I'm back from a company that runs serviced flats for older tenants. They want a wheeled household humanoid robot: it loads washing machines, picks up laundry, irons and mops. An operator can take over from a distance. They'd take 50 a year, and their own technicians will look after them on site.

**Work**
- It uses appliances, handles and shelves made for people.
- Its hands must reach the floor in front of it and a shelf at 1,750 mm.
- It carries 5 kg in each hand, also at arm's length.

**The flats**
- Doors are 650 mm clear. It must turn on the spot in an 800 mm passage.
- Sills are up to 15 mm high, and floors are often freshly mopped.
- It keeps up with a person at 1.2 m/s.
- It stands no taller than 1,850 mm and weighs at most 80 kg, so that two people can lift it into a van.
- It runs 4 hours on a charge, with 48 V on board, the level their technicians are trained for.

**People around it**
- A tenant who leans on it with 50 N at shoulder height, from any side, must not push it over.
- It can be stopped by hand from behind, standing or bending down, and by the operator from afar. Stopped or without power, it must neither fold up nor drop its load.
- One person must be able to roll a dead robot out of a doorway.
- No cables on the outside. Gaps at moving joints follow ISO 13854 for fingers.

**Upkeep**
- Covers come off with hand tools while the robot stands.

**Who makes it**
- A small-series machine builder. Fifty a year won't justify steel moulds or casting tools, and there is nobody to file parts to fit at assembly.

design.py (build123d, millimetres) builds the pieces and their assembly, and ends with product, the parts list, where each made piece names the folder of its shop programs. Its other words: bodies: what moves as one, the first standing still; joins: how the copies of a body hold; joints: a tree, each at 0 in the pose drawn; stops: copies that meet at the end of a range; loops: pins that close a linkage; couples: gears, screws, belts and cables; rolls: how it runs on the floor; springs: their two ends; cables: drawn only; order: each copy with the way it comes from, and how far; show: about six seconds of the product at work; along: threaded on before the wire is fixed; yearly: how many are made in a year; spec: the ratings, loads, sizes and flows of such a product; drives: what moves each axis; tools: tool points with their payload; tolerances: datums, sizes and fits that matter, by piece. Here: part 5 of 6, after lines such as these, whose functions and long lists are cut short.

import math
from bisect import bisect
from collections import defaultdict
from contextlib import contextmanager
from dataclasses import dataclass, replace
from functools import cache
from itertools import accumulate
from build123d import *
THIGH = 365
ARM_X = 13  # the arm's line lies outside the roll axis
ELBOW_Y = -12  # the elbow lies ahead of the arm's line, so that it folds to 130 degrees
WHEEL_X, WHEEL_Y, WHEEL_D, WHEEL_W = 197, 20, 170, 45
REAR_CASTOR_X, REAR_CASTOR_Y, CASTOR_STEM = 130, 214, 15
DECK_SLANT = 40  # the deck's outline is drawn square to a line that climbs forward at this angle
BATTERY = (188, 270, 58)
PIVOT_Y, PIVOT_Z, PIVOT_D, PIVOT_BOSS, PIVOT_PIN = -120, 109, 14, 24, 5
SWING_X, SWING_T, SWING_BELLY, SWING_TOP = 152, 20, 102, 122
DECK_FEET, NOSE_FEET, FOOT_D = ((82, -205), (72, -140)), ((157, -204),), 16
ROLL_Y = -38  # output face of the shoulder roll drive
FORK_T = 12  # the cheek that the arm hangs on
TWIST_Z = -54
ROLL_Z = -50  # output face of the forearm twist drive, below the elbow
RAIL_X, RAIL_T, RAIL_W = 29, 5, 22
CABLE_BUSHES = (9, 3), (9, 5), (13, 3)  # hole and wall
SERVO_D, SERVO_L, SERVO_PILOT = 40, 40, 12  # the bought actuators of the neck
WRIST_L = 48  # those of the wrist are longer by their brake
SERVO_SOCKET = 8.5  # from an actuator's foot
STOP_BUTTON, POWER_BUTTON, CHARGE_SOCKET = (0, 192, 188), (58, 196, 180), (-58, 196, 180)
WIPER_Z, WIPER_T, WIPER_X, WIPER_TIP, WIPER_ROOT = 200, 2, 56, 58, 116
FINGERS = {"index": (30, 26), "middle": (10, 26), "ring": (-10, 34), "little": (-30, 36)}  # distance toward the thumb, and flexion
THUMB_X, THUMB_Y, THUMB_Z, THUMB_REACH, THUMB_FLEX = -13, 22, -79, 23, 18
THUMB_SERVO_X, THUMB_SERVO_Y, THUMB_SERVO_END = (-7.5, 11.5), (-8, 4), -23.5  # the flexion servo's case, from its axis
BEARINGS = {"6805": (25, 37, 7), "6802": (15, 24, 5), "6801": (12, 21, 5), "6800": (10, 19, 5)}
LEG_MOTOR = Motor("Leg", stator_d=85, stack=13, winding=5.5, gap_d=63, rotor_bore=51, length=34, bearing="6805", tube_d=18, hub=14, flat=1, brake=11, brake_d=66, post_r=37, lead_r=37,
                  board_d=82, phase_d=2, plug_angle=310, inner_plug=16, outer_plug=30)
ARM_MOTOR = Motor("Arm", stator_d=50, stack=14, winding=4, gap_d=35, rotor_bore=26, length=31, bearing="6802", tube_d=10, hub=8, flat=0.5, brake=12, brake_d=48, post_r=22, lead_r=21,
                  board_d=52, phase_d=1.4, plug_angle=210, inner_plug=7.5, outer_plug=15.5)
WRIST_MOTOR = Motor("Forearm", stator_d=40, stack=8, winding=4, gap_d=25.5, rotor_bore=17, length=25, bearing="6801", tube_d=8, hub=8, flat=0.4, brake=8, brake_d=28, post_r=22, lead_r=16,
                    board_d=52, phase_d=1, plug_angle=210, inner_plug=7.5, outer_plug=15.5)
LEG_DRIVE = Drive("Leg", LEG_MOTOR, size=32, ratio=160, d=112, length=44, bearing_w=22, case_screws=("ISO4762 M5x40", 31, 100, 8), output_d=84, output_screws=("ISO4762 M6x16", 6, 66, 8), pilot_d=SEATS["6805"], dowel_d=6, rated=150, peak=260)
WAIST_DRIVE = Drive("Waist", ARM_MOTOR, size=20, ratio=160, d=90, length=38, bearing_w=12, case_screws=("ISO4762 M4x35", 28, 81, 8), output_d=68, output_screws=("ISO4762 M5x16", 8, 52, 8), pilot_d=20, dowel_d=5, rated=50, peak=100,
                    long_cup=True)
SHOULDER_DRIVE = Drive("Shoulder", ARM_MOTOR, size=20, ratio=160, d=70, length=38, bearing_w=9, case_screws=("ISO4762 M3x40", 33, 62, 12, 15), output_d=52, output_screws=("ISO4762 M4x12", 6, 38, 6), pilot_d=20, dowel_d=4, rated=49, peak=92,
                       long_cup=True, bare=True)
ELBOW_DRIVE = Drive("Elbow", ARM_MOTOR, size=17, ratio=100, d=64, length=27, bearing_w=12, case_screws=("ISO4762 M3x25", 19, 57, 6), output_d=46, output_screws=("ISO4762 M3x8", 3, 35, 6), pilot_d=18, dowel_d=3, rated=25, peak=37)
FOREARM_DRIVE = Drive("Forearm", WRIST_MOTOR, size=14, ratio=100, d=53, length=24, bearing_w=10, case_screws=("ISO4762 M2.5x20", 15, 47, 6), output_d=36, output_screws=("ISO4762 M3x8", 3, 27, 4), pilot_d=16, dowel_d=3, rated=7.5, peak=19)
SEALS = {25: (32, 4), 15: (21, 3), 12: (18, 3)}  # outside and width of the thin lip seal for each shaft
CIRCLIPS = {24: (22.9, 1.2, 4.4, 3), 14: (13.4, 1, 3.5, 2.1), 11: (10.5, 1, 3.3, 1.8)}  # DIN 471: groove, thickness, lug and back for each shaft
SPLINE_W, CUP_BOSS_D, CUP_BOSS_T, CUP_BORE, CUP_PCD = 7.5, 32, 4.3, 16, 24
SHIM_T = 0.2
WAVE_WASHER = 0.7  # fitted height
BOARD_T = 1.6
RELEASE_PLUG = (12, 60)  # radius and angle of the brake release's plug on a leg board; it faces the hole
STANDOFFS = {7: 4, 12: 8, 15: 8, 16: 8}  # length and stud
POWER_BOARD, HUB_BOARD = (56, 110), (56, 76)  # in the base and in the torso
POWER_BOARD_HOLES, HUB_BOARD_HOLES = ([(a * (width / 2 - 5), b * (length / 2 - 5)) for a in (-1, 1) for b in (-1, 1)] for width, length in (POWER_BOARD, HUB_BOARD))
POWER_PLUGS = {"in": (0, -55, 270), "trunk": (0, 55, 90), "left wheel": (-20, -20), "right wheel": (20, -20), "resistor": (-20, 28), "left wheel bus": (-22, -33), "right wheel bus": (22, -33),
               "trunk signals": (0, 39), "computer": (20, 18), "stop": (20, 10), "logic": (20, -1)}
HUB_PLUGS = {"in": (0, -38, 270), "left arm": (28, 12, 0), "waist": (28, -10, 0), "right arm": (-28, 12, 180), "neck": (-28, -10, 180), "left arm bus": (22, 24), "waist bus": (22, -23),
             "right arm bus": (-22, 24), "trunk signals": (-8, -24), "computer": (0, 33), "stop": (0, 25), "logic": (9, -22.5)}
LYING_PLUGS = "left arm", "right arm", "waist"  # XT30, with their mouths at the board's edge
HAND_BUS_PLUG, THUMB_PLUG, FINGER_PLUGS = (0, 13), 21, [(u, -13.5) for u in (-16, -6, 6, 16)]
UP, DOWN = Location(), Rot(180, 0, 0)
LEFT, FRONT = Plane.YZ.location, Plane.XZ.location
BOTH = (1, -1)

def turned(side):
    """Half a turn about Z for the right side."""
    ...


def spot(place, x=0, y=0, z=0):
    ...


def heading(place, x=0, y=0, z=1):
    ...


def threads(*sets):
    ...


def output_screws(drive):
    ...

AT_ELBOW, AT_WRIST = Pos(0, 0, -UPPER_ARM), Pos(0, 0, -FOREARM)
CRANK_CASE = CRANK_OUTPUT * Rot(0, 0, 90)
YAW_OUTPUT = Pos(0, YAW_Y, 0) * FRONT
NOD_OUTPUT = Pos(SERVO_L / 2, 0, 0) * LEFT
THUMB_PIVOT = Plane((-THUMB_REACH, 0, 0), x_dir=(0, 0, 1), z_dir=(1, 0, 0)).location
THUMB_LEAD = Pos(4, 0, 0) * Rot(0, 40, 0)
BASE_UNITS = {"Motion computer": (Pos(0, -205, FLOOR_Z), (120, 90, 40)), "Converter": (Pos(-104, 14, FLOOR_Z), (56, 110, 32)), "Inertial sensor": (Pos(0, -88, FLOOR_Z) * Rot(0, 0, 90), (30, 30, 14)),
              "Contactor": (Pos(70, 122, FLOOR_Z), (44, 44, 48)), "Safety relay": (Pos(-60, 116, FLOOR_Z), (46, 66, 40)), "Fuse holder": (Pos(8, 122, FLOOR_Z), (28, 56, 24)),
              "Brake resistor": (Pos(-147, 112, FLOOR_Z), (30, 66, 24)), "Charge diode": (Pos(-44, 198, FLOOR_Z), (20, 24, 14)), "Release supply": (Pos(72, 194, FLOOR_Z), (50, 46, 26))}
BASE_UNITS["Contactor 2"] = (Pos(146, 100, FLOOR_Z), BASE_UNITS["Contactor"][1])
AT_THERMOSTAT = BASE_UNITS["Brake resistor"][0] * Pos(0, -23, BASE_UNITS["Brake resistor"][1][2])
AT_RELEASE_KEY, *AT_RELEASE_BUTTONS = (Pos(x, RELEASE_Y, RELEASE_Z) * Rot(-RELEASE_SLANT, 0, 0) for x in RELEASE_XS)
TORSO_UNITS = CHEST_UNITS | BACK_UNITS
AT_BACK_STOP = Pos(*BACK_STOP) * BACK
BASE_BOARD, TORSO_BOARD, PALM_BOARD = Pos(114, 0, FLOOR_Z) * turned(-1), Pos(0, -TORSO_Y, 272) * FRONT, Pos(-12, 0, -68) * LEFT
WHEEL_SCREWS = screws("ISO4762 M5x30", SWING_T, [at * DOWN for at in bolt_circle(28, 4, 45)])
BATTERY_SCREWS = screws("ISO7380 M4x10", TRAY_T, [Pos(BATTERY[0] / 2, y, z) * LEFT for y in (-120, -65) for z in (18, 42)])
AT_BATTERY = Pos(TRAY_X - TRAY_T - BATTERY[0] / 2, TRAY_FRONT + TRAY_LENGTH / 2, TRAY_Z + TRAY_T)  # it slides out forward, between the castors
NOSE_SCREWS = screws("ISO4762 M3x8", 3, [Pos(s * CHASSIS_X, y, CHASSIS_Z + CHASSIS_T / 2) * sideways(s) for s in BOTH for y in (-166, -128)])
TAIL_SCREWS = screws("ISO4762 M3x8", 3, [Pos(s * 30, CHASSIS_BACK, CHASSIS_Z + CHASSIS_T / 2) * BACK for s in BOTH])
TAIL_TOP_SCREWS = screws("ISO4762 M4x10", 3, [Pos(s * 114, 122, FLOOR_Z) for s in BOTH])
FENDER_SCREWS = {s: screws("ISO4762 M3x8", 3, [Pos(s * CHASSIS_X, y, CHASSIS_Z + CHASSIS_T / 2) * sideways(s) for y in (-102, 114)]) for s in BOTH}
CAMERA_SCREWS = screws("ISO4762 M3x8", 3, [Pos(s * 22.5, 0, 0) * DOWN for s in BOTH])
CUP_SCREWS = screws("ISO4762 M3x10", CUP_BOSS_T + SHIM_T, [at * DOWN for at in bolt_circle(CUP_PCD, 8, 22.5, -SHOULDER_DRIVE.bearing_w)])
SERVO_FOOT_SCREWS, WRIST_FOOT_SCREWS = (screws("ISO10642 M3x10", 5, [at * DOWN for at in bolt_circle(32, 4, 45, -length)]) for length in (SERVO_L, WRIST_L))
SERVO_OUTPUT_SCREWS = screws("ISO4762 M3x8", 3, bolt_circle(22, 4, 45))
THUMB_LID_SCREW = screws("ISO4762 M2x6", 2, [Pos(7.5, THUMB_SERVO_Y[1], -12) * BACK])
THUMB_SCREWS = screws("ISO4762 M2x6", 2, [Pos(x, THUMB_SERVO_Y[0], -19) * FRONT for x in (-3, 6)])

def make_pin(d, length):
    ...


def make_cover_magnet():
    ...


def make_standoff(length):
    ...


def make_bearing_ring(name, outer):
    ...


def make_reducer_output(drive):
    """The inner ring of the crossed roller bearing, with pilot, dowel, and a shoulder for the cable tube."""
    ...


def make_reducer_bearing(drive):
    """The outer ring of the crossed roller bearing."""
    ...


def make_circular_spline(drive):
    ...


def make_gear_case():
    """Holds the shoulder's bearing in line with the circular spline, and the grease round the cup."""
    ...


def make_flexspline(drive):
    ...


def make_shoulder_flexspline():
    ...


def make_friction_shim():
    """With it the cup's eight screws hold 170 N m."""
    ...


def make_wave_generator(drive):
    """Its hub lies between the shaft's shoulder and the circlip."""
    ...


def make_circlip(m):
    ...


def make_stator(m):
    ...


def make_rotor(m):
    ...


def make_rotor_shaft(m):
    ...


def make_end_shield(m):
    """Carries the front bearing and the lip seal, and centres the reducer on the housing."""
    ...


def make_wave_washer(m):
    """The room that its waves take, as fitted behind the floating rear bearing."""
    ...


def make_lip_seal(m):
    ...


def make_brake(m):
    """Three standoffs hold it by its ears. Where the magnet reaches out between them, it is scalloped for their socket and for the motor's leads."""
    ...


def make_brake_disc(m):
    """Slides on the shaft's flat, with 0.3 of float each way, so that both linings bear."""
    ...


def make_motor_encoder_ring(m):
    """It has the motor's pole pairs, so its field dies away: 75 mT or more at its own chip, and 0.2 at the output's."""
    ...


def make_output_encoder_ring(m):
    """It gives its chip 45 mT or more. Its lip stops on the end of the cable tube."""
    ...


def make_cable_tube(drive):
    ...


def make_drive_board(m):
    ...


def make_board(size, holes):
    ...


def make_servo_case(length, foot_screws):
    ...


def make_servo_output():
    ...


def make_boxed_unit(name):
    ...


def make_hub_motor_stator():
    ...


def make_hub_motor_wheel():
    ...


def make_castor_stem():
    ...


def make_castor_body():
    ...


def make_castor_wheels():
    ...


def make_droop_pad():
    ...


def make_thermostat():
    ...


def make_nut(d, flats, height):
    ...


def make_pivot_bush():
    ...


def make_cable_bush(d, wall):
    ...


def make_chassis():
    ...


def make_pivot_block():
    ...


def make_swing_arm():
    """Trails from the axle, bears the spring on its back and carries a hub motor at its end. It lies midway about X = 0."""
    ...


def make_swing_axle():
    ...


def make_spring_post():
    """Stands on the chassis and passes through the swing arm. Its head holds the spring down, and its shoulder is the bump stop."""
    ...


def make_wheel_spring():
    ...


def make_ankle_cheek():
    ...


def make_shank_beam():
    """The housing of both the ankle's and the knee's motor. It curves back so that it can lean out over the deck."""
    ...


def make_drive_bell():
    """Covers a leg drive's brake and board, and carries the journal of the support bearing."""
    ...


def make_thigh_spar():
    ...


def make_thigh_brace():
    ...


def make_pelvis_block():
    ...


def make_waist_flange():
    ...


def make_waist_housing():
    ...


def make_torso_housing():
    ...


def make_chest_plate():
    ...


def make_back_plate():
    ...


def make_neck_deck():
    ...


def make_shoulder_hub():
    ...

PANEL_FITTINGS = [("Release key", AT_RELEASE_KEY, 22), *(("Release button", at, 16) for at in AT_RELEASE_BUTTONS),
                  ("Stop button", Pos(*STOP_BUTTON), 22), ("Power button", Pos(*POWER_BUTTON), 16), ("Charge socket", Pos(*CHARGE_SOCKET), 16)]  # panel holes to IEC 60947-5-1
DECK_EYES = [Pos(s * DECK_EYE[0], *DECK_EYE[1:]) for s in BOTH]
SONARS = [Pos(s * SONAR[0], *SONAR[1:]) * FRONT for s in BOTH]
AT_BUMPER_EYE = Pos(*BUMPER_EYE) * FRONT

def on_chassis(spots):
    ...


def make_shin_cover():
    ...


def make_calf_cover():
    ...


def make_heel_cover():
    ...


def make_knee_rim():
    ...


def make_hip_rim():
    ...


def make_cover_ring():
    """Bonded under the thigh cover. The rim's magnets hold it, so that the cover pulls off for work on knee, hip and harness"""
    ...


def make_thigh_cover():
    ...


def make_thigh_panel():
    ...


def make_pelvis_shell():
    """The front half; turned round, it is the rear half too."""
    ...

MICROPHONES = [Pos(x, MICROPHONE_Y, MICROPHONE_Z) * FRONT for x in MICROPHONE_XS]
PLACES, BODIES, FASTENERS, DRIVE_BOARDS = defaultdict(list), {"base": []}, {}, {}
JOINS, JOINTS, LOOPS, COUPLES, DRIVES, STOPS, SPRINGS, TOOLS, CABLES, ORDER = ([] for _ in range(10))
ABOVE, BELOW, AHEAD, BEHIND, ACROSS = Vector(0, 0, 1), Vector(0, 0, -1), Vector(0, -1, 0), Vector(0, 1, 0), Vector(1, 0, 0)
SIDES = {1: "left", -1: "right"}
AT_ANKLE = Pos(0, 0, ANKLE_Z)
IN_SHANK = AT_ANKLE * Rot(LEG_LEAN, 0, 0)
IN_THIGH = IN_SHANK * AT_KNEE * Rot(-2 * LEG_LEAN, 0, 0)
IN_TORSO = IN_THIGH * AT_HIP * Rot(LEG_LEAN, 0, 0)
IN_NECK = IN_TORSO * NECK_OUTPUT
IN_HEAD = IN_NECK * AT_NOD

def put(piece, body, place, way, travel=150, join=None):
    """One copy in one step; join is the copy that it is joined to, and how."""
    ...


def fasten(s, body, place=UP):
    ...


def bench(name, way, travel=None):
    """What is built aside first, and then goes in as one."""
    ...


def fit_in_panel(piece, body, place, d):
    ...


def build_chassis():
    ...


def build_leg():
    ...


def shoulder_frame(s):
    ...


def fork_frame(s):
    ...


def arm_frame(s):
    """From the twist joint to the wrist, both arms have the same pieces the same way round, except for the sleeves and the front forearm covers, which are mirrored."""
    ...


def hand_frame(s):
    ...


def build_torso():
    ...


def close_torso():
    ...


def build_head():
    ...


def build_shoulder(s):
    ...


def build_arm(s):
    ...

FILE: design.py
def close_base():
    put("Battery", "base", AT_BATTERY, AHEAD, 420)
    fasten(BATTERY_SCREWS, "base", AT_BATTERY)
    with bench("tail", BEHIND, 300):
        tail = put("Base tail", "base", UP, ABOVE)
        put("Base saddle", "base", UP, AHEAD, 40, (tail, "glue"))
        put("Ankle wiper", "base", Pos(0, 0, WIPER_Z), BELOW, 40, (tail, "glue"))
        *_, socket = [fit_in_panel(piece, "base", at, d) for piece, at, d in PANEL_FITTINGS]
        put("Socket cap", "base", Pos(*CHARGE_SOCKET), ABOVE, 20, (socket, "press"))
    fasten(TAIL_SCREWS, "base")
    fasten(TAIL_TOP_SCREWS, "base")
    with bench("nose", [19 * AHEAD, 85 * ABOVE, 350 * AHEAD]):
        nose = put("Base nose", "base", UP, ABOVE)
        for side in SIDES.values():
            put(f"{side.title()} base flank", "base", UP, BEHIND, 40, (nose, "glue"))
        put("Bumper camera", "base", AT_BUMPER_EYE, AHEAD, 60)
        fasten(CAMERA_SCREWS, "base", AT_BUMPER_EYE)
    fasten(NOSE_SCREWS, "base")
    with bench("deck", heading(Rot(-DECK_SLANT, 0, 0) * FRONT), 250):
        deck = put("Base deck", "base", UP, ABOVE)
        put("Ankle wiper", "base", Pos(0, 0, WIPER_Z) * turned(-1), BELOW, 40, (deck, "glue"))
        for at in SONARS:
            put("Range sensor", "base", at, AHEAD, 40, (deck, "glue"))
        for at in DECK_EYES:
            fit_in_panel("Deck sensor", "base", at, 22)
        for at in on_chassis(DECK_FEET):
            JOINS.append([put("Cover magnet", "base", at, BELOW, 20, (deck, "glue")), "Chassis-1", "magnet"])
    for s, side in SIDES.items():
        put(f"{side.title()} wheel cover", "base", UP, s * ACROSS, 200)
        fasten(FENDER_SCREWS[s], "base")


# ---------------------------------------------------------------- cables
TRUNK_CORE, ARM_CORE, WRIST_CORE, HAND_CORE = 2.4, 1.8, 1.4, 0.7  # PTFE cores of 2.5, 1, 0.5 and 0.08 mm2
BUS, PHASES, TWIN, SERVO_LEAD = ("red", "black", "violet"), ("yellow", "blue", "green"), ("red", "black"), ("red", "black", "white")


def run(body, place, *points):
    return [(body, spot(place, *point)) for point in points]


def rounded_way(corners, radius):
    """(body, point, direction) at both ends of the way, and at both ends of each bend."""
    legs = [b - a for (_, a), (_, b) in zip(corners, corners[1:])]
    wants = [0, *(radius * math.tan(math.radians(a.get_angle(b)) / 2) for a, b in zip(legs, legs[1:])), 0]
    shares = [min(1, (leg.length - 0.5) / max(a + b, 0.1)) for leg, a, b in zip(legs, wants, wants[1:])]
    stations = [(*corners[0], legs[0].normalized())]
    for k, (body, corner) in enumerate(corners[1:-1], 1):
        cut, before, after = max(0.2, wants[k] * min(shares[k - 1:k + 1])), legs[k - 1].normalized(), legs[k].normalized()
        stations += [(body, corner - before * cut, before), (body, corner + after * cut, after)]
    return [*stations, (*corners[-1], legs[-1].normalized())]


def cable(d, colour, *runs):
    CABLES.append({"d": d, "finish": f"{colour} rubber", "through": rounded_way(sum(runs, []), 4 * d)})


def bundle(d, *runs, colours=BUS):
    """Two or three cores that run together."""
    stations, cores = rounded_way(sum(runs, []), 3.8 * d), ([], [], [])
    last, across = stations[0][2], Plane((0, 0, 0), z_dir=stations[0][2]).x_dir
    for body, point, way in stations:
        across, last = across - (last + way) * (across.dot(way) / (1 + last.dot(way))), way
        for k, core in enumerate(cores):
            core.append((body, point + across.rotate(Axis((0, 0, 0), way), 120 * k) * 0.58 * d, way))
    CABLES.extend({"d": d, "finish": f"{colour} rubber", "through": core} for colour, core in zip(colours, cores))

def wire_drive(m, body, face):
    jog = [(0, -m.lead_r, -m.length - 1), (0, -m.socket_r, 5 - m.board)] if m.socket_r > m.lead_r else []
    bundle(m.phase_d, run(body, face, (0, -m.lead_r, 1 - m.room), *jog, (0, -m.socket_r, -m.board)), colours=PHASES)
    lead = [(m.brake_d / 2, 0, -m.length - 4), (m.brake_plug_r, 0, -m.length - 8)] if m.brake_d / 2 < m.brake_plug_r else [(m.brake_plug_r, 0, -m.length - m.brake)]
    bundle(1, run(body, face * Rot(0, 0, -m.brake_angle), *lead, (m.brake_plug_r, 0, -m.board)), colours=TWIN)


def from_inner_plug(joint):
    """From the plug that faces the hole of a drive's board, onto the axis."""
    m, body, board = DRIVE_BOARDS[joint]
    return run(body, board * Rot(0, 0, m.plug_angle), (-m.inner_plug, 0, m.plug_z), (0, 0, m.plug_z))


def from_outer_plug(joint, height=None):
    """From the plug that faces outward: through the bell's window, or along the axis to this height above the board."""
    m, body, board = DRIVE_BOARDS[joint]
    bend = m.outer_plug + (7.5 if height else 22)
    return run(body, board * Rot(0, 0, m.plug_angle), (m.outer_plug, 0, m.plug_z), (bend, 0, m.plug_z), *([(bend, 0, height)] if height else []))


def to_inner_plug(joint):
    return from_inner_plug(joint)[::-1]


def to_outer_plug(joint, height=None):
    return from_outer_plug(joint, height)[::-1]


def round_board(joint):
    """Past the brake's rim, and up through the board's notch to the plug that faces outward."""
    m, body, board = DRIVE_BOARDS[joint]
    return run(body, board * Rot(0, 0, m.plug_angle), (m.brake_d / 2 + 2.6, 0, -7), (m.outer_plug + 6, 0, m.plug_z), (m.outer_plug, 0, m.plug_z))


def release_by_shaft(joint, x):
    """Through a leg drive's hollow shaft, from this far to the left, to the brake release's plug."""
    m, body, board = DRIVE_BOARDS[joint]
    mouth, angle = RELEASE_PLUG
    return run(body, board * Rot(0, 0, angle), (5, 0, board.position.X - x), (5, 0, m.plug_z), (mouth, 0, m.plug_z))


def release_by_window(joint):
    """In by the bell's window, and over the board to the same plug."""
    m, body, board = DRIVE_BOARDS[joint]
    (mouth, angle), over = RELEASE_PLUG, m.plug_z + 3
    return (run(body, board * Rot(0, 0, m.plug_angle), (m.outer_plug + 26, 4.2, m.plug_z), (m.outer_plug + 9, 4.2, m.plug_z), (m.outer_plug + 3, 15, over), (10, 15, over))
            + run(body, board * Rot(0, 0, angle), (3, -9, m.plug_z), (3, 0, m.plug_z), (mouth, 0, m.plug_z)))


def from_unit(name, side, along=0, out=16):
    """Straight out of the socket on one side of a boxed unit."""
    body, frame, (at, (width, _, height)) = ("base", UP, BASE_UNITS[name]) if name in BASE_UNITS else ("torso", IN_TORSO, TORSO_UNITS[name])
    return run(body, frame * at, (side * (width / 2 - 2), along, height / 2), (side * (width / 2 - 2 + out), along, height / 2))


def to_unit(*socket):
    return from_unit(*socket)[::-1]


def from_power_board(body, plug, out=10):
    """Straight out of a plug of the power board in the base, or of the hub board in the torso."""
    board, (x, y, *angle) = (BASE_BOARD, POWER_PLUGS[plug]) if body == "base" else (IN_TORSO * TORSO_BOARD, HUB_PLUGS[plug])
    return run(body, board * Pos(x, y, 5 if plug in LYING_PLUGS else 11) * (Rot(0, 0, *angle) * LEFT if angle else UP), (0, 0, 0), (0, 0, out))


def to_power_board(*plug):
    return from_power_board(*plug)[::-1]


def wire_base():
    def via(*points):
        return run("base", UP, *points)

    def under(at, depth, x=0, drop=14, y=0):
        return run("base", at, (x, y, -depth), (x, y, -depth - drop))

    def axle(side, y, z=0):
        """Out of a hub motor, through its swing arm and up through the chassis."""
        return run(f"{SIDES[side]} swing arm", Pos(0, WHEEL_Y + y, WHEEL_D / 2 + z), (side * (SWING_X + SWING_T), 0, 0), (side * (SWING_X - 5 + z), 0, 0), (side * (SWING_X - 5 + z), 0, 23))

    terminal, level = spot(AT_BATTERY, y=BATTERY[1] / 2 - 3).Y, spot(AT_BATTERY, z=37).Z
    stop, button, socket, key = Pos(*STOP_BUTTON), Pos(*POWER_BUTTON), Pos(*CHARGE_SOCKET), AT_RELEASE_KEY
    # Drive rail
    cable(5, "red", via((-14, terminal, level), (-14, 185, level), (-20, 185, 106)), to_unit("Fuse holder", -1, 0, 17))
    cable(5, "red", from_unit("Fuse holder", 1, -8, 7), to_unit("Contactor", -1, -8, 7))
    cable(5, "red", from_unit("Contactor", 1, -11, 7), to_unit("Contactor 2", -1, 11, 7))
    cable(5, "red", from_unit("Contactor 2", -1, -9, 17), via((109, 55, 105)))
    cable(5, "black", via((14, terminal, level), (14, 185, level), (14, 185, 122), (46, 158, 126), (102, 158, 128), (102, 110, 128), (118, 80, 126), (118, 72, 105), (118, 55, 105)))
    bundle(ARM_CORE, axle(1, -2), via((SWING_X - 5, -8, 150)), to_power_board("base", "left wheel", 45))
    bundle(ARM_CORE, axle(-1, -2), via((5 - SWING_X, 0, 150), (-100, 20, 134), (-80, 76, 140), (80, 76, 140)), to_power_board("base", "right wheel", 35))
    bundle(ARM_CORE, from_unit("Brake resistor", 1, -16, 14), via((-120, 92, 152), (-88, 82, 152), (104, 82, 152), (122, 0, 160)), to_power_board("base", "resistor", 50), colours=TWIN)
    # Logic, 12 V and charging
    cable(2.5, "red", from_unit("Fuse holder", 1, 12, 10), via((30, 150, 106), (30, 160, 136)), under(button, 30, 3)[::-1])
    cable(3, "red", under(button, 30, -3, 20), via((0, 215, 128), (-70, 208, 129), (-104, 180, 130), (-104, 84, 134), (-141, 62, 134)), to_unit("Converter", -1, 28, 13))
    cable(3, "black", via((6, terminal, level), (6, 192, level), (6, 192, 120), (-100, 170, 122), (-100, 96, 112), (-141, 67, 112)), to_unit("Converter", -1, 22, 13))
    cable(2, "red", under(button, 30, 4, 8, -4), via((100, 156, 140), (98, 60, 146)), to_power_board("base", "logic", 41))
    cable(2.5, "orange", under(socket, 18, -3, 24), to_unit("Charge diode", -1, 0, 10))
    cable(2.5, "orange", from_unit("Charge diode", 1, 0, 9), via((-28, 170, 116), (-13, 158, 116)), to_unit("Fuse holder", -1, 13, 9))
    cable(2.5, "black", under(socket, 18, 3, 26), via((-4, 178, 130), (-4, 178, level), (-4, terminal, level)))
    cable(2.5, "brown", from_unit("Converter", -1, 16, 10), via((-140, 30, 140), (-96, 100, 140)), to_unit("Safety relay", -1, 0, 14))
    cable(3, "brown", from_unit("Converter", -1, -28, 13), via((-143, -46, 112), (-110, -56, 112), (-103, -120, 124), (-100, -150, 114)), to_unit("Motion computer", -1, 22, 42))
    cable(2, "brown", from_unit("Safety relay", -1, 8, 12), via((-93, 226, 114), (30, 226, 107)), to_unit("Release supply", -1, 10, 19))
    # Stop circuit
    cable(3, "yellow", under(stop, 47), via((-27, 165, 124)), to_unit("Safety relay", 1, 14, 14))
    cable(2.5, "yellow", from_unit("Safety relay", 1, -14, 22), via((-17, 80, 120), (82, 80, 120), (82, 10, 130)), to_power_board("base", "stop", 25))
    cable(2.5, "yellow", from_unit("Safety relay", -1, -10, 10), via((-91, 106, 146), (-104, -60, 146), (-116, -150, 122)), to_unit("Motion computer", -1, 12, 58))
    cable(2.5, "yellow", from_unit("Safety relay", 1, 7, 12), via((-12, 123, 124), (30, 123, 124)), to_unit("Contactor", -1, 1, 10))
    cable(2.5, "yellow", from_unit("Safety relay", 1, -8, 14), via((-25, 108, 148), (115, 101, 148)), to_unit("Contactor 2", -1, 1, 11))
    bundle(1.2, run("base", AT_THERMOSTAT, (4, 0, 20), (4, 0, 26)), via((-110, 111, 148), (-90, 111, 148)), to_unit("Safety relay", -1, -5, 9), colours=("yellow", "black"))
    cable(2, "yellow", from_unit("Safety relay", 1, -18, 12), via((-27, 85, 126), (88, 85, 126), (130, 60, 134), (SWING_X - 4, 23, 134)), axle(1, 2.5, 1.2)[::-1])
    cable(2, "yellow", from_unit("Safety relay", -1, -18, 10), via((-91, 88, 130), (-100, 46, 130), (4 - SWING_X, 18, 130)), axle(-1, 2.5, 1.2)[::-1])
    # Brake release
    cable(2, "white", from_unit("Release supply", -1, 0, 14), via((35, 194, 122), (24, 172, 142), (-56, 146, 142)), under(key, 45, 0, 9, 6)[::-1])
    cable(2, "yellow", under(key, 45, -6, 14, 3), via((-90, 131, 150)), to_unit("Safety relay", -1, 15, 9))
    cable(2, "white", under(key, 45, -4, 12, -4), via((-100, 70, 160), (5 - SWING_X, 30, 146)), axle(-1, 2.5, -1.2)[::-1])
    cable(2, "white", under(key, 45, 2, 12, -5), via((-30, 92, 158), (100, 92, 158), (SWING_X - 6, 23, 146)), axle(1, 2.5, -1.2)[::-1])
    for before, at in zip([under(key, 45, 6, 13), *(under(at, 30, 4, 10) for at in AT_RELEASE_BUTTONS)], AT_RELEASE_BUTTONS):
        cable(2, "white", before, under(at, 30, -4, 10)[::-1])
    # Signals and sensors
    cable(2.5, "violet", from_unit("Motion computer", 1, 16, 38), via((95, -130, 125), (94, -60, 125)), to_power_board("base", "computer", 20))
    cable(2.5, "grey", from_unit("Inertial sensor", -1, 0, 8), via((0, -109, 124), (43, -148, 124), (72, -156, 114)), to_unit("Motion computer", 1, 23, 14))
    cable(3, "grey", run("base", AT_BUMPER_EYE, (0, 0, 0), (0, 0, -22), (0, 26, -22), (0, 30, -2), (0, 68, -2)), via((72, -268, 114)), to_unit("Motion computer", 1, -24, 14))
    for s, eye, sonar in zip(BOTH, DECK_EYES, SONARS):
        cable(3, "grey", run("base", eye, (0, 0, -22), (0, 0, -49)), to_unit("Motion computer", s, -10, 50))
        cable(2, "grey", run("base", sonar, (0, 0, 0), (0, 0, -14)), to_unit("Motion computer", s, -17, 30))


def wire_leg():
    bundle(TRUNK_CORE, from_power_board("base", "trunk", 22), run("base", AT_ANKLE, (114, -70, -55), (100, 0, 0)), to_inner_plug("ankle"))
    bundle(TRUNK_CORE, from_outer_plug("ankle"), run("shank", IN_SHANK, (-24, 45, 95), (-24, 14, 275)), to_outer_plug("knee"))
    bundle(TRUNK_CORE, from_inner_plug("knee"), run("thigh", IN_THIGH, (78, 0, 0), (78, 0, THIGH)), to_inner_plug("hip"))
    bundle(TRUNK_CORE, from_outer_plug("hip"), run("pelvis", IN_TORSO, (-38, 30, 59), (-40, -1, 63.5), (0, 0, 63.5)), run("torso", IN_TORSO, (0, 0, 179)), to_power_board("torso", "in", 55))
    # The brake release's cable runs beside the trunk, and leaves a pair of cores at each board.
    cable(2, "white", run("base", AT_RELEASE_BUTTONS[-1], (4, 0, -30), (4, 0, -40)), run("base", AT_ANKLE, (96, 70, -30)), release_by_shaft("ankle", 96))
    cable(1.6, "white", release_by_window("ankle")[::-1], run("shank", IN_SHANK, (-24, 51, 95), (-31, 32, 180), (-24, 8, 275)), release_by_window("knee"))
    cable(1.6, "white", release_by_shaft("knee", 78)[::-1], run("thigh", IN_THIGH, (78, -6, 40), (83, 0, THIGH / 2), (78, 6, THIGH - 40)), release_by_shaft("hip", 78))


def wire_torso():
    def via(*points):
        return run("torso", IN_TORSO, *points)

    socket = SERVO_SOCKET - SERVO_L
    bundle(ARM_CORE, from_power_board("torso", "waist", 14), via((44, -44, 198), (36, -15, 188)), to_outer_plug("waist", 25))
    bundle(WRIST_CORE, from_power_board("torso", "neck", 32), via((-62, -32, 290), (-50, -31, 312), (-28, -31, 335), (-28, -31, 404), (-34, -28, 412), (-34, -28, 432.5)),
           run("torso", IN_NECK, (0, -36, socket), (0, -17, socket)))
    bundle(WRIST_CORE, run("torso", IN_NECK, (0, 17, socket), (0, 25, socket), (33, 17, socket), (33, 17, -58), (16, 8, -66), (0, -1.6, -66)), run("neck", IN_NECK, (0, -1.6, 20)),
           run("neck", IN_HEAD * NOD_OUTPUT, (0, -34, socket), (0, -17, socket)))
    cable(2.4, "violet", from_power_board("torso", "computer", 12), via((62, -54, 298), (62, -30, 262)), to_unit("Vision computer", -1, -8, 22))
    bundle(WRIST_CORE, from_power_board("torso", "logic", 13), via((54, -54, 238), (54, -30, 234)), to_unit("Vision computer", -1, -21, 14), colours=TWIN)
    cable(2.4, "yellow", run("torso", IN_TORSO * AT_BACK_STOP, (0, 0, -47), (0, 0, -55)), via((10, 0, 332), (10, -63, 332)), to_power_board("torso", "stop", 17))
    cable(2.6, "grey", from_unit("Vision computer", -1, 20), via((56, -14, 320)), run("torso", IN_NECK, (0, 1.8, -122)), run("neck", IN_NECK, (0, 1.8, 20), (-10, 13, 46), (-10, 13, 104), (-37, -8, 104)),
          run("neck", IN_HEAD, (-37, 0, 0)), run("head", IN_HEAD, (38, 0, 0), (36, -32, 26), (0, -32, 32), (0, -32, 62), (0, -56, 62)))
    bundle(1.2, from_unit("Vision computer", -1, 0), to_unit("Fan", -1, 0, 33), colours=TWIN)
    bundle(1.2, from_unit("Vision computer", 1, 24), via((-56, 14, 318), (-28, 20, 338), (-28, 47, 338), (-34, 47, 358)), to_unit("Speaker", 1, 0, 14), colours=TWIN)
    for k, at in enumerate(MICROPHONES):
        x = 2 * k - 10
        bundle(0.8, run("torso", IN_TORSO * at, (0, 0, 0), (0, 0, -9)), via((x, -48, 362), (x, -22, 352), (-62 - 2 * k, -14, 316)), to_unit("Vision computer", 1, 16 - 4 * k, 22 + 2 * k), colours=TWIN)


def wire_hand(s):
    side, hand, at = SIDES[s], f"{SIDES[s]} hand", hand_frame(s) * turned(s)
    board, level, socket = at * PALM_BOARD, 12 + BOARD_T + 1.5, SERVO_SOCKET - WRIST_L
    # A slack bow along the yaw actuator pays out as the hand turns outward.
    bundle(WRIST_CORE, run(f"{side} wrist", arm_frame(s) * AT_ELBOW * AT_WRIST * YAW_OUTPUT, (0, -17, socket), (0, -24, socket), (0, -24, socket + 25)),
           run(hand, at, (level - 12, 0, -39)), run(hand, board, (*HAND_BUS_PLUG, level)))
    for (finger, (y, _)), (u, v) in zip(FINGERS.items(), FINGER_PLUGS[::s]):
        beside = -s * (y - math.copysign(4, y))
        bundle(HAND_CORE, run(hand, board, (u, v, level), (u, v - 3, level)), run(hand, at, (3, beside, -96)), run(f"{side} {finger} actuator", at, (5.3, beside, -102)), colours=SERVO_LEAD)
    near, far = (run(hand, board, (way * THUMB_PLUG, 0, level), (way * (THUMB_PLUG + 7), 0, level)) for way in (-s, s))
    bundle(HAND_CORE, far, run(hand, at, (-5, s * 22, -84), (-6, -s * 3, -86), (-5, -s * 4, -95), (-8, -s * 4, -97)), colours=SERVO_LEAD)
    thumb = at * Pos(THUMB_X, -s * THUMB_Y, THUMB_Z) * THUMB_PIVOT * Rot(0, THUMB_FLEX, 0)
    # A slack loop behind the board pays out as the thumb bends.
    bundle(HAND_CORE, near, run(hand, at, (12, -s * 28, -68), (12, -s * 28, -59), (-8, -s * 31, -61)), run(f"{side} thumb swing", at, (THUMB_X - 8, -s * (THUMB_Y + 5), -64)),
           run(f"{side} thumb", thumb * THUMB_LEAD, (0, 0, 13), (0, 0, -THUMB_SERVO_X[0])), colours=SERVO_LEAD)


def wire_arm(s):
    side, at = SIDES[s], arm_frame(s)
    pitch, roll, twist, elbow, forearm = (f"{side} {joint}" for joint in ("shoulder pitch", "shoulder roll", "arm twist", "elbow", "forearm twist"))
    low, groove, socket = at * AT_ELBOW, ROLL_Y - FORK_T + 1, SERVO_SOCKET - WRIST_L
    bundle(ARM_CORE, from_power_board("torso", f"{side} arm"), run("torso", IN_TORSO, (s * 38, -51, 312), (s * 20, -50, 345), (s * 22, -26, 350)), to_outer_plug(pitch, 18))
    bundle(ARM_CORE, from_inner_plug(pitch), run(f"{side} shoulder", shoulder_frame(s), (-40, 0, 0), (-40, 24, 0), (-29, 34, 4)), round_board(roll))
    bundle(ARM_CORE, from_inner_plug(roll), run(f"{side} shoulder fork", fork_frame(s), (0, groove, 0), (0, groove, -27), (s * ARM_X, groove, TWIST_Z + 7), (s * ARM_X, 0, TWIST_Z + 7)), to_inner_plug(twist))
    bundle(ARM_CORE, from_outer_plug(twist, 95), run(f"{side} upper arm", low, (-26, -10, 42), (-26, -29, 24)), round_board(elbow))
    bundle(ARM_CORE, from_inner_plug(elbow), run(f"{side} elbow fork", low, (43, ELBOW_Y, 0), (43, ELBOW_Y, -24), (39, 0, ROLL_Z + 6), (0, 0, ROLL_Z + 6)), to_inner_plug(forearm))
    bundle(WRIST_CORE, from_outer_plug(forearm, 8)[:2], run(f"{side} forearm", low * CRANK_CASE, (12, 28, socket + 5), (0, 28, socket), (0, 17, socket)))
    # Tied down the inside of the rail, clear of the strap, and slack for half a turn round the trunnion; then tied on the yaw actuator, behind the strap.
    inside, wrist = 2 - RAIL_X, low * AT_WRIST
    bundle(WRIST_CORE, run(f"{side} forearm", low * CRANK_CASE, (0, -17, socket), (0, -28, socket)), run(f"{side} forearm", wrist, (inside, 20, 46), (inside, 10, 28), (inside, 17, 4)),
           run(f"{side} wrist", wrist, (inside, 5, -18), (inside, -14, -9), (-22, -14, 9), (-14, -6, 21), (0, 6, 27)), run(f"{side} wrist", wrist * YAW_OUTPUT, (0, 27, socket), (0, 17, socket)))
    wire_hand(s)


def wire_robot():
    wire_base()
    wire_leg()
    wire_torso()
    for s in BOTH:
        wire_arm(s)


def build_robot():
    build_chassis()
    build_leg()
    build_torso()
    for s in BOTH:
        build_shoulder(s)
        build_arm(s)
    close_torso()
    build_head()
    close_base()
    wire_robot()


build_robot()

# ---------------------------------------------------------------- the pieces
SILVER, GREY, DARK, BLACK = "#b9bbc0 paint", "#8f9094 paint", "#3d3e43 paint", "#222327 paint"
AL6061, AL7075 = "aluminium 6061-T6", "aluminium 7075-T6"


def made(material, finish, *names):
    return {name: {"folder": name.lower().replace(" ", "_"), "material": material, "finish": finish} for name in names}


def bought(name, material, finish, grams, **more):
    return {"bought": name, "material": material, "finish": finish, "grams": grams, **more}


def thread(male, d, pitch, z0, z1):
    return [{"male": male, "d": d, "pitch": pitch, "from": [0, 0, z0], "to": [0, 0, z1]}]


def motor_pieces(m, rating, stator_g, rotor_g, brake_nm, brake_g):
    motor = f"frameless torque motor {m.stator_d} x {m.stack}, bore {m.rotor_bore}, 48 V, {rating}"
    brake = f"thin spring-applied brake {brake_nm} N m, 48 V 6 W, D bore {m.end_d}, {m.brake_d} x {m.brake}"
    outside = BEARINGS[m.bearing][1]
    pieces = {"motor stator": bought(motor, "laminated silicon steel and copper", "copper", stator_g), "motor rotor": bought(motor, "steel ring with neodymium magnets", "nickel", rotor_g),
              "lip seal": bought("shaft seal {} x {} x {}".format(m.journal_d, *SEALS[m.journal_d]), "rubber NBR", "black rubber", 1),
              "wave washer": bought(f"bearing preload wave washer for a {outside} mm seat, 2 mm free, {4 * outside} N at {WAVE_WASHER} mm", "spring steel", "blackened steel", 0.5),
              "circlip": bought(f"shaft circlip DIN 471 {m.end_d} x {CIRCLIPS[m.end_d][1]}, groove {m.groove_d} x {m.groove_w:g}", "spring steel", "blackened steel", round(m.end_d ** 2 / 300, 2), flexible=True),
              "motor encoder ring": bought(f"magnetic encoder ring {2 * m.motor_ring_r}, 10 pole pairs on its face, N42", "aluminium and sintered neodymium", "nickel", m.motor_ring_r - 8),
              "output encoder ring": bought(f"two-pole magnetic encoder ring {2 * m.output_ring_r:g}, N42", "sintered neodymium", "nickel", m.output_ring_r - 6),
              "brake": bought(brake, "mild steel S235", "zinc steel", brake_g), "brake disc": bought(brake, "steel hub with linings", "blackened steel", brake_g // 6)}
    return ({f"{m.name} {part}": entry for part, entry in pieces.items()} | made("steel C45", "bright steel", f"{m.name} rotor shaft")
            | made(AL6061, "aluminium", f"{m.name} end shield", f"{m.name} cable tube") | made("FR4", "green", f"{m.name} drive board"))


def reducer_pieces(drive, ratings, grams):
    name = f"strain wave reducer {drive.size}, {'high-torque long' if drive.long_cup else 'short'} cup, with crossed roller output bearing, {drive.ratio} to 1, {ratings}, {drive.d} x {drive.length}"
    parts = ("circular spline", "bearing ring", "output", "flexspline", "wave generator")
    shares = (0.52, 0.14, 0.22, 0.04, 0.08) if drive.long_cup else (0.29, 0.2, 0.355, 0.035, 0.12)
    pieces = {f"{drive.name} reducer {part}": bought(name, "alloy steel", "blackened steel" if part in parts[:2] else "bright steel", round(share * grams)) for part, share in zip(parts, shares)}
    pieces[f"{drive.name} reducer output"]["threads"] = threads(output_screws(drive))
    return pieces


def shoulder_reducer_pieces():
    gear = "strain wave reducer, cup component set 20, 160 to 1, hollow wave generator, 49 N m average, 92 repeated peak, 40 at 2000 rpm"
    bearing = "sealed crossed roller output bearing 70 x 12 for size 20 cups, both rings drilled, tilting moment 91 N m"
    return {"Shoulder reducer circular spline": bought(gear, "cast iron", "blackened steel", 130), "Shoulder reducer flexspline": bought(gear, "alloy steel", "bright steel", 56),
            "Shoulder reducer wave generator": bought(gear, "bearing steel", "bright steel", 84), "Shoulder reducer bearing ring": bought(bearing, "bearing steel", "blackened steel", 135),
            "Shoulder reducer output": bought(bearing, "bearing steel", "bright steel", 145, threads=threads(output_screws(SHOULDER_DRIVE), CUP_SCREWS)),
            "Friction shim": bought(f"diamond-coated friction shim {CUP_BORE} x {CUP_BOSS_D} x {SHIM_T} for size 20 cups", "steel", "nickel", 0.8)}


def servo_pieces(kind, length, foot_screws, rating, grams):
    name = f"hollow servo actuator {SERVO_D} x {length}, strain wave gear, encoders and CAN driver inside, 48 V, {rating}"
    return {f"{kind} actuator": bought(name, "aluminium", "dark grey paint", grams, threads=threads(foot_screws)),
            f"{kind} actuator output": bought(name, "alloy steel", "bright steel", 45, threads=threads(SERVO_OUTPUT_SCREWS))}


HUB_MOTOR = "hub servo motor 170 x 45 with tyre, encoder, CAN driver with stop input, and parking brake with release leads, 48 V 200 W, 8 N m"
CASTOR = "twin-wheel equipment castor 65, ball bearings, stem M10 x 15, 80 kg"
FINGER_ACTUATOR = "micro linear servo actuator, lead screw, self-locking, 12 V 4 W, 150 N, stroke 12, 20 mm/s"
THUMB_SERVO = "worm-gear micro bus servo 31 x 19 x 12, self-locking, steel gears 1500 to 1, hollow flange output, 12 V 5 W, 90 deg/s, 1 N m, limited to 1.5"
SWING_SERVO = "thin worm-gear bus servo 40 x 10 x 17, self-locking, steel gears 600 to 1, 12 V 3 W, 150 deg/s, 0.3 N m, stall 0.9"
HEAD_CAMERA = "stereo camera, baseline 72, with depth sensor, USB 5 V 3 W"
PIECES = {
    **made("PA12", SILVER, "Base deck", "Left wheel cover", "Right wheel cover", "Thigh panel", "Chest shield", "Waist band", "Crown", "Chin", "Nape", "Front cuff", "Rear cuff",
           "Left front forearm", "Right front forearm", "Rear forearm", "Wristband", "Left hand cover", "Right hand cover", "Finger", "Fingertip", "Thumb", "Thumb lid", "Thumb tip"),
    **made("PA12", GREY, "Shin cover", "Calf cover", "Heel cover", "Pelvis shell"),
    **made("PA12", DARK, "Knee rim", "Hip rim", "Left palm cover", "Right palm cover", "Thumb knuckle"),
    **made("PA12", BLACK, "Base nose", "Left base flank", "Right base flank", "Base saddle", "Base tail", "Chest shell", "Back shell", "Collar", "Neck hood", "Shoulder barrel", "Left front shoulder cap",
           "Left rear shoulder cap", "Right front shoulder cap", "Right rear shoulder cap", "Left outer sleeve", "Left inner sleeve", "Right outer sleeve", "Right inner sleeve"),
    **made("resin", "#0b0b0d plastic", "Visor", "Chest glass"),
    **made("ABS", GREY, "Thigh cover"),
    **made("rubber NBR", "dark grey rubber", "Finger pad"),
    **made("rubber NBR", "black rubber", "Ankle wiper"),
    **made(AL6061, "aluminium", "Pivot block", "Swing arm", "Drive bell", "Thigh brace", "Waist housing", "Torso housing", "Roll housing", "Twist housing", "Forearm housing", "Chest plate",
           "Back plate", "Neck deck", "Neck bracket", "Head cheek", "Camera shelf", "Shoulder cable tube", "Gear case", "Wrist saddle"),
    **made(AL7075, "aluminium", "Ankle cheek", "Shank beam", "Thigh spar", "Pelvis block", "Waist flange", "Shoulder hub", "Shoulder socket", "Left shoulder fork", "Right shoulder fork",
           "Upper arm link", "Elbow fork", "Forearm rail", "Wrist crank", "Wrist cradle", "Wrist strap", "Palm frame", "Finger frame", "Fingertip core", "Thumb lug"),
    **made("mild steel S235", BLACK, "Chassis", "Battery tray", "Cover ring"),
    **made("stainless steel 304", "stainless steel", "Finger link", "Wrist rod"),
    **made("stainless steel 420", "stainless steel", "Rod pin"),
    **made("steel C45", "blackened steel", "Swing axle", "Spring post"),
    **made("spring steel", "blackened steel", "Wheel spring"),
    **made("FR4", "green", "Power board", "Hub board", "Hand board"),
    **motor_pieces(LEG_MOTOR, "1.4 N m, 9.2 A", 280, 100, 3, 230),
    **motor_pieces(ARM_MOTOR, "0.42 N m, 4.4 A", 112, 45, 0.5, 108),
    **motor_pieces(WRIST_MOTOR, "0.1 N m, 1 A", 55, 18, 0.15, 30),
    **reducer_pieces(LEG_DRIVE, "151 N m average, 261 repeated peak, 96 at 2000 rpm", 2400),
    **reducer_pieces(WAIST_DRIVE, "64 N m average, 120 repeated peak, 52 at 2000 rpm, tilting moment 187", 1050),
    **shoulder_reducer_pieces(),
    **reducer_pieces(ELBOW_DRIVE, "27 N m average, 37 repeated peak, 16 at 2000 rpm", 470),
    **reducer_pieces(FOREARM_DRIVE, "7.7 N m average, 19 repeated peak, 5.4 at 2000 rpm", 300),
    **servo_pieces("Wrist", WRIST_L, WRIST_FOOT_SCREWS, "40 W, spring-applied brake, gear size 11, 100 to 1, 8.9 N m average, 11 repeated peak, 5 at 2000 rpm", 230),
    **servo_pieces("Neck", SERVO_L, SERVO_FOOT_SCREWS, "20 W, 50 to 1, 2 N m", 190),
    **{f"Bearing {name} {part} ring": {"bought": f"BEARING {name}"} for name in BEARINGS for part in ("inner", "outer")},
    **{f"Pin {size}": {"bought": f"ISO2338 {size}"} for size in ("2x5", "2x8", "2x14", "2x16", "3x16", "3x24", "3x26", "4x10", "5x24", "6x16")},
    **{f"Standoff {length}": bought(f"male-female hexagon standoff M2.5 x {length} + {stud}, 4.5 across flats", "brass", "brass", round(length / 7, 1),
                                    threads=thread(True, 2.5, 0.45, 0, -stud) + thread(False, 2.5, 0.45, length, length - 5.5)) for length, stud in STANDOFFS.items()},
    **{f"Panel nut M{d}": bought(f"panel nut M{d} x 1", "brass", "nickel", 5, threads=thread(False, d, 1, 0, 4)) for d in (16, 22)},
    **{f"Cable bush {d}x{wall}": bought(f"open cable grommet for a {d} mm hole in a {wall} mm wall", "PA66", "black plastic", 0.2) for d, wall in CABLE_BUSHES},
    **FASTENERS,  # screws, standoffs and castor stems go into metal with medium threadlocker
    "Castor lock nut": {"bought": "ISO4035 M10"},
    "Cover magnet": {"bought": "MAGNET 8x3"},
    "Hub motor stator": bought(HUB_MOTOR, "steel and copper", "steel", 1700, threads=threads(WHEEL_SCREWS)),
    "Hub motor wheel": bought(HUB_MOTOR, "aluminium hub with polyurethane tread", "black plastic", 1600),
    "Castor stem": bought(CASTOR, "steel", "zinc steel", 35, threads=thread(True, 10, 1.5, 0, CASTOR_STEM)),
    "Castor body": bought(CASTOR, "PA6-GF30", "#9a9a9c plastic", 110),
    "Castor wheels": bought(CASTOR, "PA6 with polyurethane tread", "#555658 plastic", 150),
    "Pivot bush": bought("flanged composite bush 14 x 16 x 10, flange 22", "mild steel strip with sintered bronze and PTFE lining", "tin", 4.9),
    "Droop pad": {"bought": "FOOT 10x3"},
    "Rod bush": bought("wrapped bush 6 x 8 x 3, PTFE-lined", "steel, bronze and PTFE", "bronze", 0.5),
    "Battery": bought("lithium-ion battery pack 48 V 20 Ah, 60 A, with protection board and thermistor", "aluminium case", "black paint", 6200, threads=threads(BATTERY_SCREWS)),
    "Motion computer": bought("fanless motion computer with two CAN FD ports and wireless link, 12 V 25 W", "aluminium", "dark grey paint", 650),
    "Converter": bought("DC-DC converter 48 V to 12 V 75 W", "aluminium", "aluminium", 350),
    "Inertial sensor": bought("inertial sensor, six axes, USB 5 V 0.5 W", "aluminium", "red paint", 25),
    "Contactor": bought("DC contactor 48 V 100 A with mirror contact and switched precharge, coil 12 V", "PBT-GF30", "black plastic", 190),
    "Safety relay": bought("two-channel safety relay with instant and delayed outputs, feedback loop and wireless stop receiver, 12 V 2 W", "PC", "yellow plastic", 140),
    "Fuse holder": bought("three-way fuse holder with a MIDI fuse 58 V 30 A and blade fuses 58 V 4 A and 5 A", "PBT-GF30", "black plastic", 60),
    "Brake resistor": bought("aluminium-housed resistor 6.8 ohm 100 W", "aluminium", "aluminium", 110),
    "Charge diode": bought("ideal diode module 80 V 10 A", "aluminium", "black paint", 15),
    "Thermostat": bought("bimetal disc thermostat without bracket, 85 C, opens when hot, 10 A", "phenolic", "black plastic", 4.6),
    "Release supply": bought("backup supply with its own 10 Wh LiFePO4 cell, protection board and thermistor, charged from 12 V, isolated output 48 V 30 W, current-limited", "aluminium", "black paint", 130),
    "Release key": bought("panel key switch 22 mm, 2 positions, maintained, 2 NO + 1 NC, 60 V 3 A, slim contact block", "PA6", "black plastic", 60, threads=thread(True, 22, 1, 0, -14)),
    "Release button": bought("momentary push switch 16 mm, 2 NO, 60 V 3 A", "stainless steel", "stainless steel", 18, threads=thread(True, 16, 1, 0, -12)),
    "Socket cap": bought("dust cap for a GX16 socket", "rubber EPDM", "black rubber", 1.5),
    "Vision computer": bought("vision computer with heat sink and four CAN FD ports, supply 20 to 60 V, 40 W with what it feeds", "aluminium", "dark grey paint", 620),
    "Fan": bought("axial fan 50 x 12, 12 V 1.5 W", "PBT-GF30", "black plastic", 22),
    "Speaker": bought("boxed loudspeaker 44 x 32, 4 ohm 3 W", "ABS", "black plastic", 25),
    "Microphone": bought("electret microphone 6 x 3", "aluminium", "black paint", 0.3),
    "Stop button": bought("emergency stop button 22 mm, 40 mm head, twist release, 2 NC, slim contact block", "PA6", "red plastic", 55, threads=thread(True, 22, 1, 0, -14)),
    "Power button": bought("latching push switch 16 mm, 60 V 5 A", "stainless steel", "stainless steel", 18, threads=thread(True, 16, 1, 0, -12)),
    "Charge socket": bought("circular connector GX16, 2 poles, 58 V 7 A", "zinc", "nickel", 12, threads=thread(True, 16, 1, 0, -12)),
    "Deck sensor": bought("wide-angle range camera, M22 body, USB 5 V 1.5 W", "aluminium", "#2c2d31 paint", 35, threads=thread(True, 22, 1, 0, -12)),
    "Range sensor": bought("time-of-flight range sensor 7 x 8, 5 V 0.1 W", "PC", "black plastic", 1),
    "Bumper camera": bought("depth camera 88 x 25 x 25, USB 5 V 3 W", "aluminium", "#17171a paint", 72, threads=threads(CAMERA_SCREWS)),
    "Head camera": bought(HEAD_CAMERA, "aluminium", "#17171a paint", 120, threads=threads(CAMERA_SCREWS)),
    "Camera lens": bought(HEAD_CAMERA, "glass", "#77787c paint", 1),
    "Finger actuator": bought(FINGER_ACTUATOR, "aluminium", "black paint", 18),
    "Finger actuator rod": bought(FINGER_ACTUATOR, "stainless steel", "stainless steel", 4),
    "Thumb servo": bought(THUMB_SERVO, "aluminium", "black paint", 24, threads=threads(THUMB_LID_SCREW, THUMB_SCREWS)),
    "Thumb servo output": bought(THUMB_SERVO, "steel", "steel", 4.3),
    "Thumb swing servo": bought(SWING_SERVO, "aluminium", "black paint", 23),
    "Thumb swing servo output": bought(SWING_SERVO, "steel", "steel", 1.5),
}


def copies(piece, part):
    return [place * part for place in PLACES[piece]]


if __name__ == "__main__":
    assembly = Compound(children=[
        *copies("Chassis", make_chassis()),  # Chassis
        *copies("Castor stem", make_castor_stem()),  # Castor stem
        *copies("Castor body", make_castor_body()),  # Castor body
        *copies("Castor wheels", make_castor_wheels()),  # Castor wheels
        *copies("Castor lock nut", make_nut(10, 16, 5)),  # Castor lock nut
        *copies("Pivot block", make_pivot_block()),  # Pivot block
        *copies("Swing arm", make_swing_arm()),  # Swing arm
        *copies("Pivot bush", make_pivot_bush()),  # Pivot bush
        *copies("Hub motor stator", make_hub_motor_stator()),  # Hub motor stator
        *copies("Hub motor wheel", make_hub_motor_wheel()),  # Hub motor wheel
        *copies("Swing axle", make_swing_axle()),  # Swing axle

        *copies("Pin 5x24", make_pin(PIVOT_PIN, PIVOT_BOSS)),  # Pin 5x24
        *copies("Droop pad", make_droop_pad()),  # Droop pad
        *copies("Wheel spring", make_wheel_spring()),  # Wheel spring
        *copies("Spring post", make_spring_post()),  # Spring post
        *copies("Motion computer", make_boxed_unit("Motion computer")),  # Motion computer
        *copies("Converter", make_boxed_unit("Converter")),  # Converter
        *copies("Inertial sensor", make_boxed_unit("Inertial sensor")),  # Inertial sensor
        *copies("Contactor", make_boxed_unit("Contactor")),  # Contactor
        *copies("Safety relay", make_boxed_unit("Safety relay")),  # Safety relay
        *copies("Fuse holder", make_boxed_unit("Fuse holder")),  # Fuse holder
        *copies("Brake resistor", make_boxed_unit("Brake resistor")),  # Brake resistor
        *copies("Thermostat", make_thermostat()),  # Thermostat
        *copies("Charge diode", make_boxed_unit("Charge diode")),  # Charge diode
        *copies("Release supply", make_boxed_unit("Release supply")),  # Release supply
        *copies("Standoff 7", make_standoff(7)),  # Standoff 7
        *copies("Power board", make_board(POWER_BOARD, POWER_BOARD_HOLES)),  # Power board
        *copies("Shank beam", make_shank_beam()),  # Shank beam
        *copies("Bearing 6805 inner ring", make_bearing_ring("6805", outer=False)),  # Bearing 6805 inner ring
        *copies("Bearing 6805 outer ring", make_bearing_ring("6805", outer=True)),  # Bearing 6805 outer ring
        *copies("Leg motor stator", make_stator(LEG_MOTOR)),  # Leg motor stator
        *copies("Leg wave washer", make_wave_washer(LEG_MOTOR)),  # Leg wave washer
        *copies("Leg rotor shaft", make_rotor_shaft(LEG_MOTOR)),  # Leg rotor shaft
        *copies("Leg motor rotor", make_rotor(LEG_MOTOR)),  # Leg motor rotor
        *copies("Leg end shield", make_end_shield(LEG_MOTOR)),  # Leg end shield
        *copies("Leg lip seal", make_lip_seal(LEG_MOTOR)),  # Leg lip seal
        *copies("Leg circlip", make_circlip(LEG_MOTOR)),  # Leg circlip
        *copies("Leg reducer circular spline", make_circular_spline(LEG_DRIVE)),  # Leg reducer circular spline
        *copies("Leg reducer bearing ring", make_reducer_bearing(LEG_DRIVE)),  # Leg reducer bearing ring
        *copies("Leg reducer output", make_reducer_output(LEG_DRIVE)),  # Leg reducer output
        *copies("Leg reducer flexspline", make_flexspline(LEG_DRIVE)),  # Leg reducer flexspline
        *copies("Leg reducer wave generator", make_wave_generator(LEG_DRIVE)),  # Leg reducer wave generator
        *copies("Leg brake", make_brake(LEG_MOTOR)),  # Leg brake
        *copies("Leg brake disc", make_brake_disc(LEG_MOTOR)),  # Leg brake disc
        *copies("Leg motor encoder ring", make_motor_encoder_ring(LEG_MOTOR)),  # Leg motor encoder ring
        *copies("Leg cable tube", make_cable_tube(LEG_DRIVE)),  # Leg cable tube
        *copies("Leg output encoder ring", make_output_encoder_ring(LEG_MOTOR)),  # Leg output encoder ring
        *copies("Standoff 15", make_standoff(15)),  # Standoff 15
        *copies("Leg drive board", make_drive_board(LEG_MOTOR)),  # Leg drive board
        *copies("Drive bell", make_drive_bell()),  # Drive bell
        *copies("Cable bush 13x3", make_cable_bush(13, 3)),  # Cable bush 13x3
        *copies("Shin cover", make_shin_cover()),  # Shin cover
        *copies("Calf cover", make_calf_cover()),  # Calf cover
        *copies("Heel cover", make_heel_cover()),  # Heel cover
        *copies("Ankle cheek", make_ankle_cheek()),  # Ankle cheek
        *copies("Pin 6x16", make_pin(6, 16)),  # Pin 6x16
        *copies("Thigh spar", make_thigh_spar()),  # Thigh spar
        *copies("Knee rim", make_knee_rim()),  # Knee rim
        *copies("Cover magnet", make_cover_magnet()),  # Cover magnet
        *copies("Hip rim", make_hip_rim()),  # Hip rim
        *copies("Thigh brace", make_thigh_brace()),  # Thigh brace
        *copies("Thigh panel", make_thigh_panel()),  # Thigh panel
        *copies("Pelvis block", make_pelvis_block()),  # Pelvis block
        *copies("Waist housing", make_waist_housing()),  # Waist housing
        *copies("Pin 4x10", make_pin(4, 10)),  # Pin 4x10
        *copies("Waist reducer circular spline", make_circular_spline(WAIST_DRIVE)),  # Waist reducer circular spline
        *copies("Waist reducer bearing ring", make_reducer_bearing(WAIST_DRIVE)),  # Waist reducer bearing ring
        *copies("Waist reducer output", make_reducer_output(WAIST_DRIVE)),  # Waist reducer output
        *copies("Waist reducer flexspline", make_flexspline(WAIST_DRIVE)),  # Waist reducer flexspline
        *copies("Waist reducer wave generator", make_wave_generator(WAIST_DRIVE)),  # Waist reducer wave generator
        *copies("Torso housing", make_torso_housing()),  # Torso housing
        *copies("Bearing 6802 inner ring", make_bearing_ring("6802", outer=False)),  # Bearing 6802 inner ring
        *copies("Bearing 6802 outer ring", make_bearing_ring("6802", outer=True)),  # Bearing 6802 outer ring
        *copies("Arm motor stator", make_stator(ARM_MOTOR)),  # Arm motor stator
        *copies("Arm wave washer", make_wave_washer(ARM_MOTOR)),  # Arm wave washer
        *copies("Arm rotor shaft", make_rotor_shaft(ARM_MOTOR)),  # Arm rotor shaft
        *copies("Arm motor rotor", make_rotor(ARM_MOTOR)),  # Arm motor rotor
        *copies("Arm end shield", make_end_shield(ARM_MOTOR)),  # Arm end shield
        *copies("Arm lip seal", make_lip_seal(ARM_MOTOR)),  # Arm lip seal
        *copies("Arm circlip", make_circlip(ARM_MOTOR)),  # Arm circlip
        *copies("Shoulder reducer circular spline", make_circular_spline(SHOULDER_DRIVE)),  # Shoulder reducer circular spline
        *copies("Shoulder reducer bearing ring", make_reducer_bearing(SHOULDER_DRIVE)),  # Shoulder reducer bearing ring
        *copies("Shoulder reducer output", make_reducer_output(SHOULDER_DRIVE)),  # Shoulder reducer output
        *copies("Shoulder reducer flexspline", make_shoulder_flexspline()),  # Shoulder reducer flexspline
        *copies("Shoulder reducer wave generator", make_wave_generator(SHOULDER_DRIVE)),  # Shoulder reducer wave generator
        *copies("Gear case", make_gear_case()),  # Gear case
        *copies("Friction shim", make_friction_shim()),  # Friction shim
        *copies("Arm brake", make_brake(ARM_MOTOR)),  # Arm brake
        *copies("Arm brake disc", make_brake_disc(ARM_MOTOR)),  # Arm brake disc
        *copies("Arm motor encoder ring", make_motor_encoder_ring(ARM_MOTOR)),  # Arm motor encoder ring
        *copies("Shoulder cable tube", make_cable_tube(SHOULDER_DRIVE)),  # Shoulder cable tube
        *copies("Arm cable tube", make_cable_tube(ELBOW_DRIVE)),  # Arm cable tube
        *copies("Arm output encoder ring", make_output_encoder_ring(ARM_MOTOR)),  # Arm output encoder ring
        *copies("Standoff 12", make_standoff(12)),  # Standoff 12
        *copies("Standoff 16", make_standoff(16)),  # Standoff 16
        *copies("Arm drive board", make_drive_board(ARM_MOTOR)),  # Arm drive board
        *copies("Waist flange", make_waist_flange()),  # Waist flange
        *copies("Pelvis shell", make_pelvis_shell()),  # Pelvis shell
        *copies("Cover ring", make_cover_ring()),  # Cover ring
        *copies("Thigh cover", make_thigh_cover()),  # Thigh cover
        *copies("Back plate", make_back_plate()),  # Back plate
        *copies("Vision computer", make_boxed_unit("Vision computer")),  # Vision computer
        *copies("Fan", make_boxed_unit("Fan")),  # Fan
        *copies("Speaker", make_boxed_unit("Speaker")),  # Speaker
        *copies("Shoulder hub", make_shoulder_hub()),  # Shoulder hub
        *copies("Neck deck", make_neck_deck()),  # Neck deck
        *copies("Neck actuator", make_servo_case(SERVO_L, SERVO_FOOT_SCREWS)),  # Neck actuator
        *copies("Neck actuator output", make_servo_output()),  # Neck actuator output
        *copies("Chest plate", make_chest_plate()),  # Chest plate
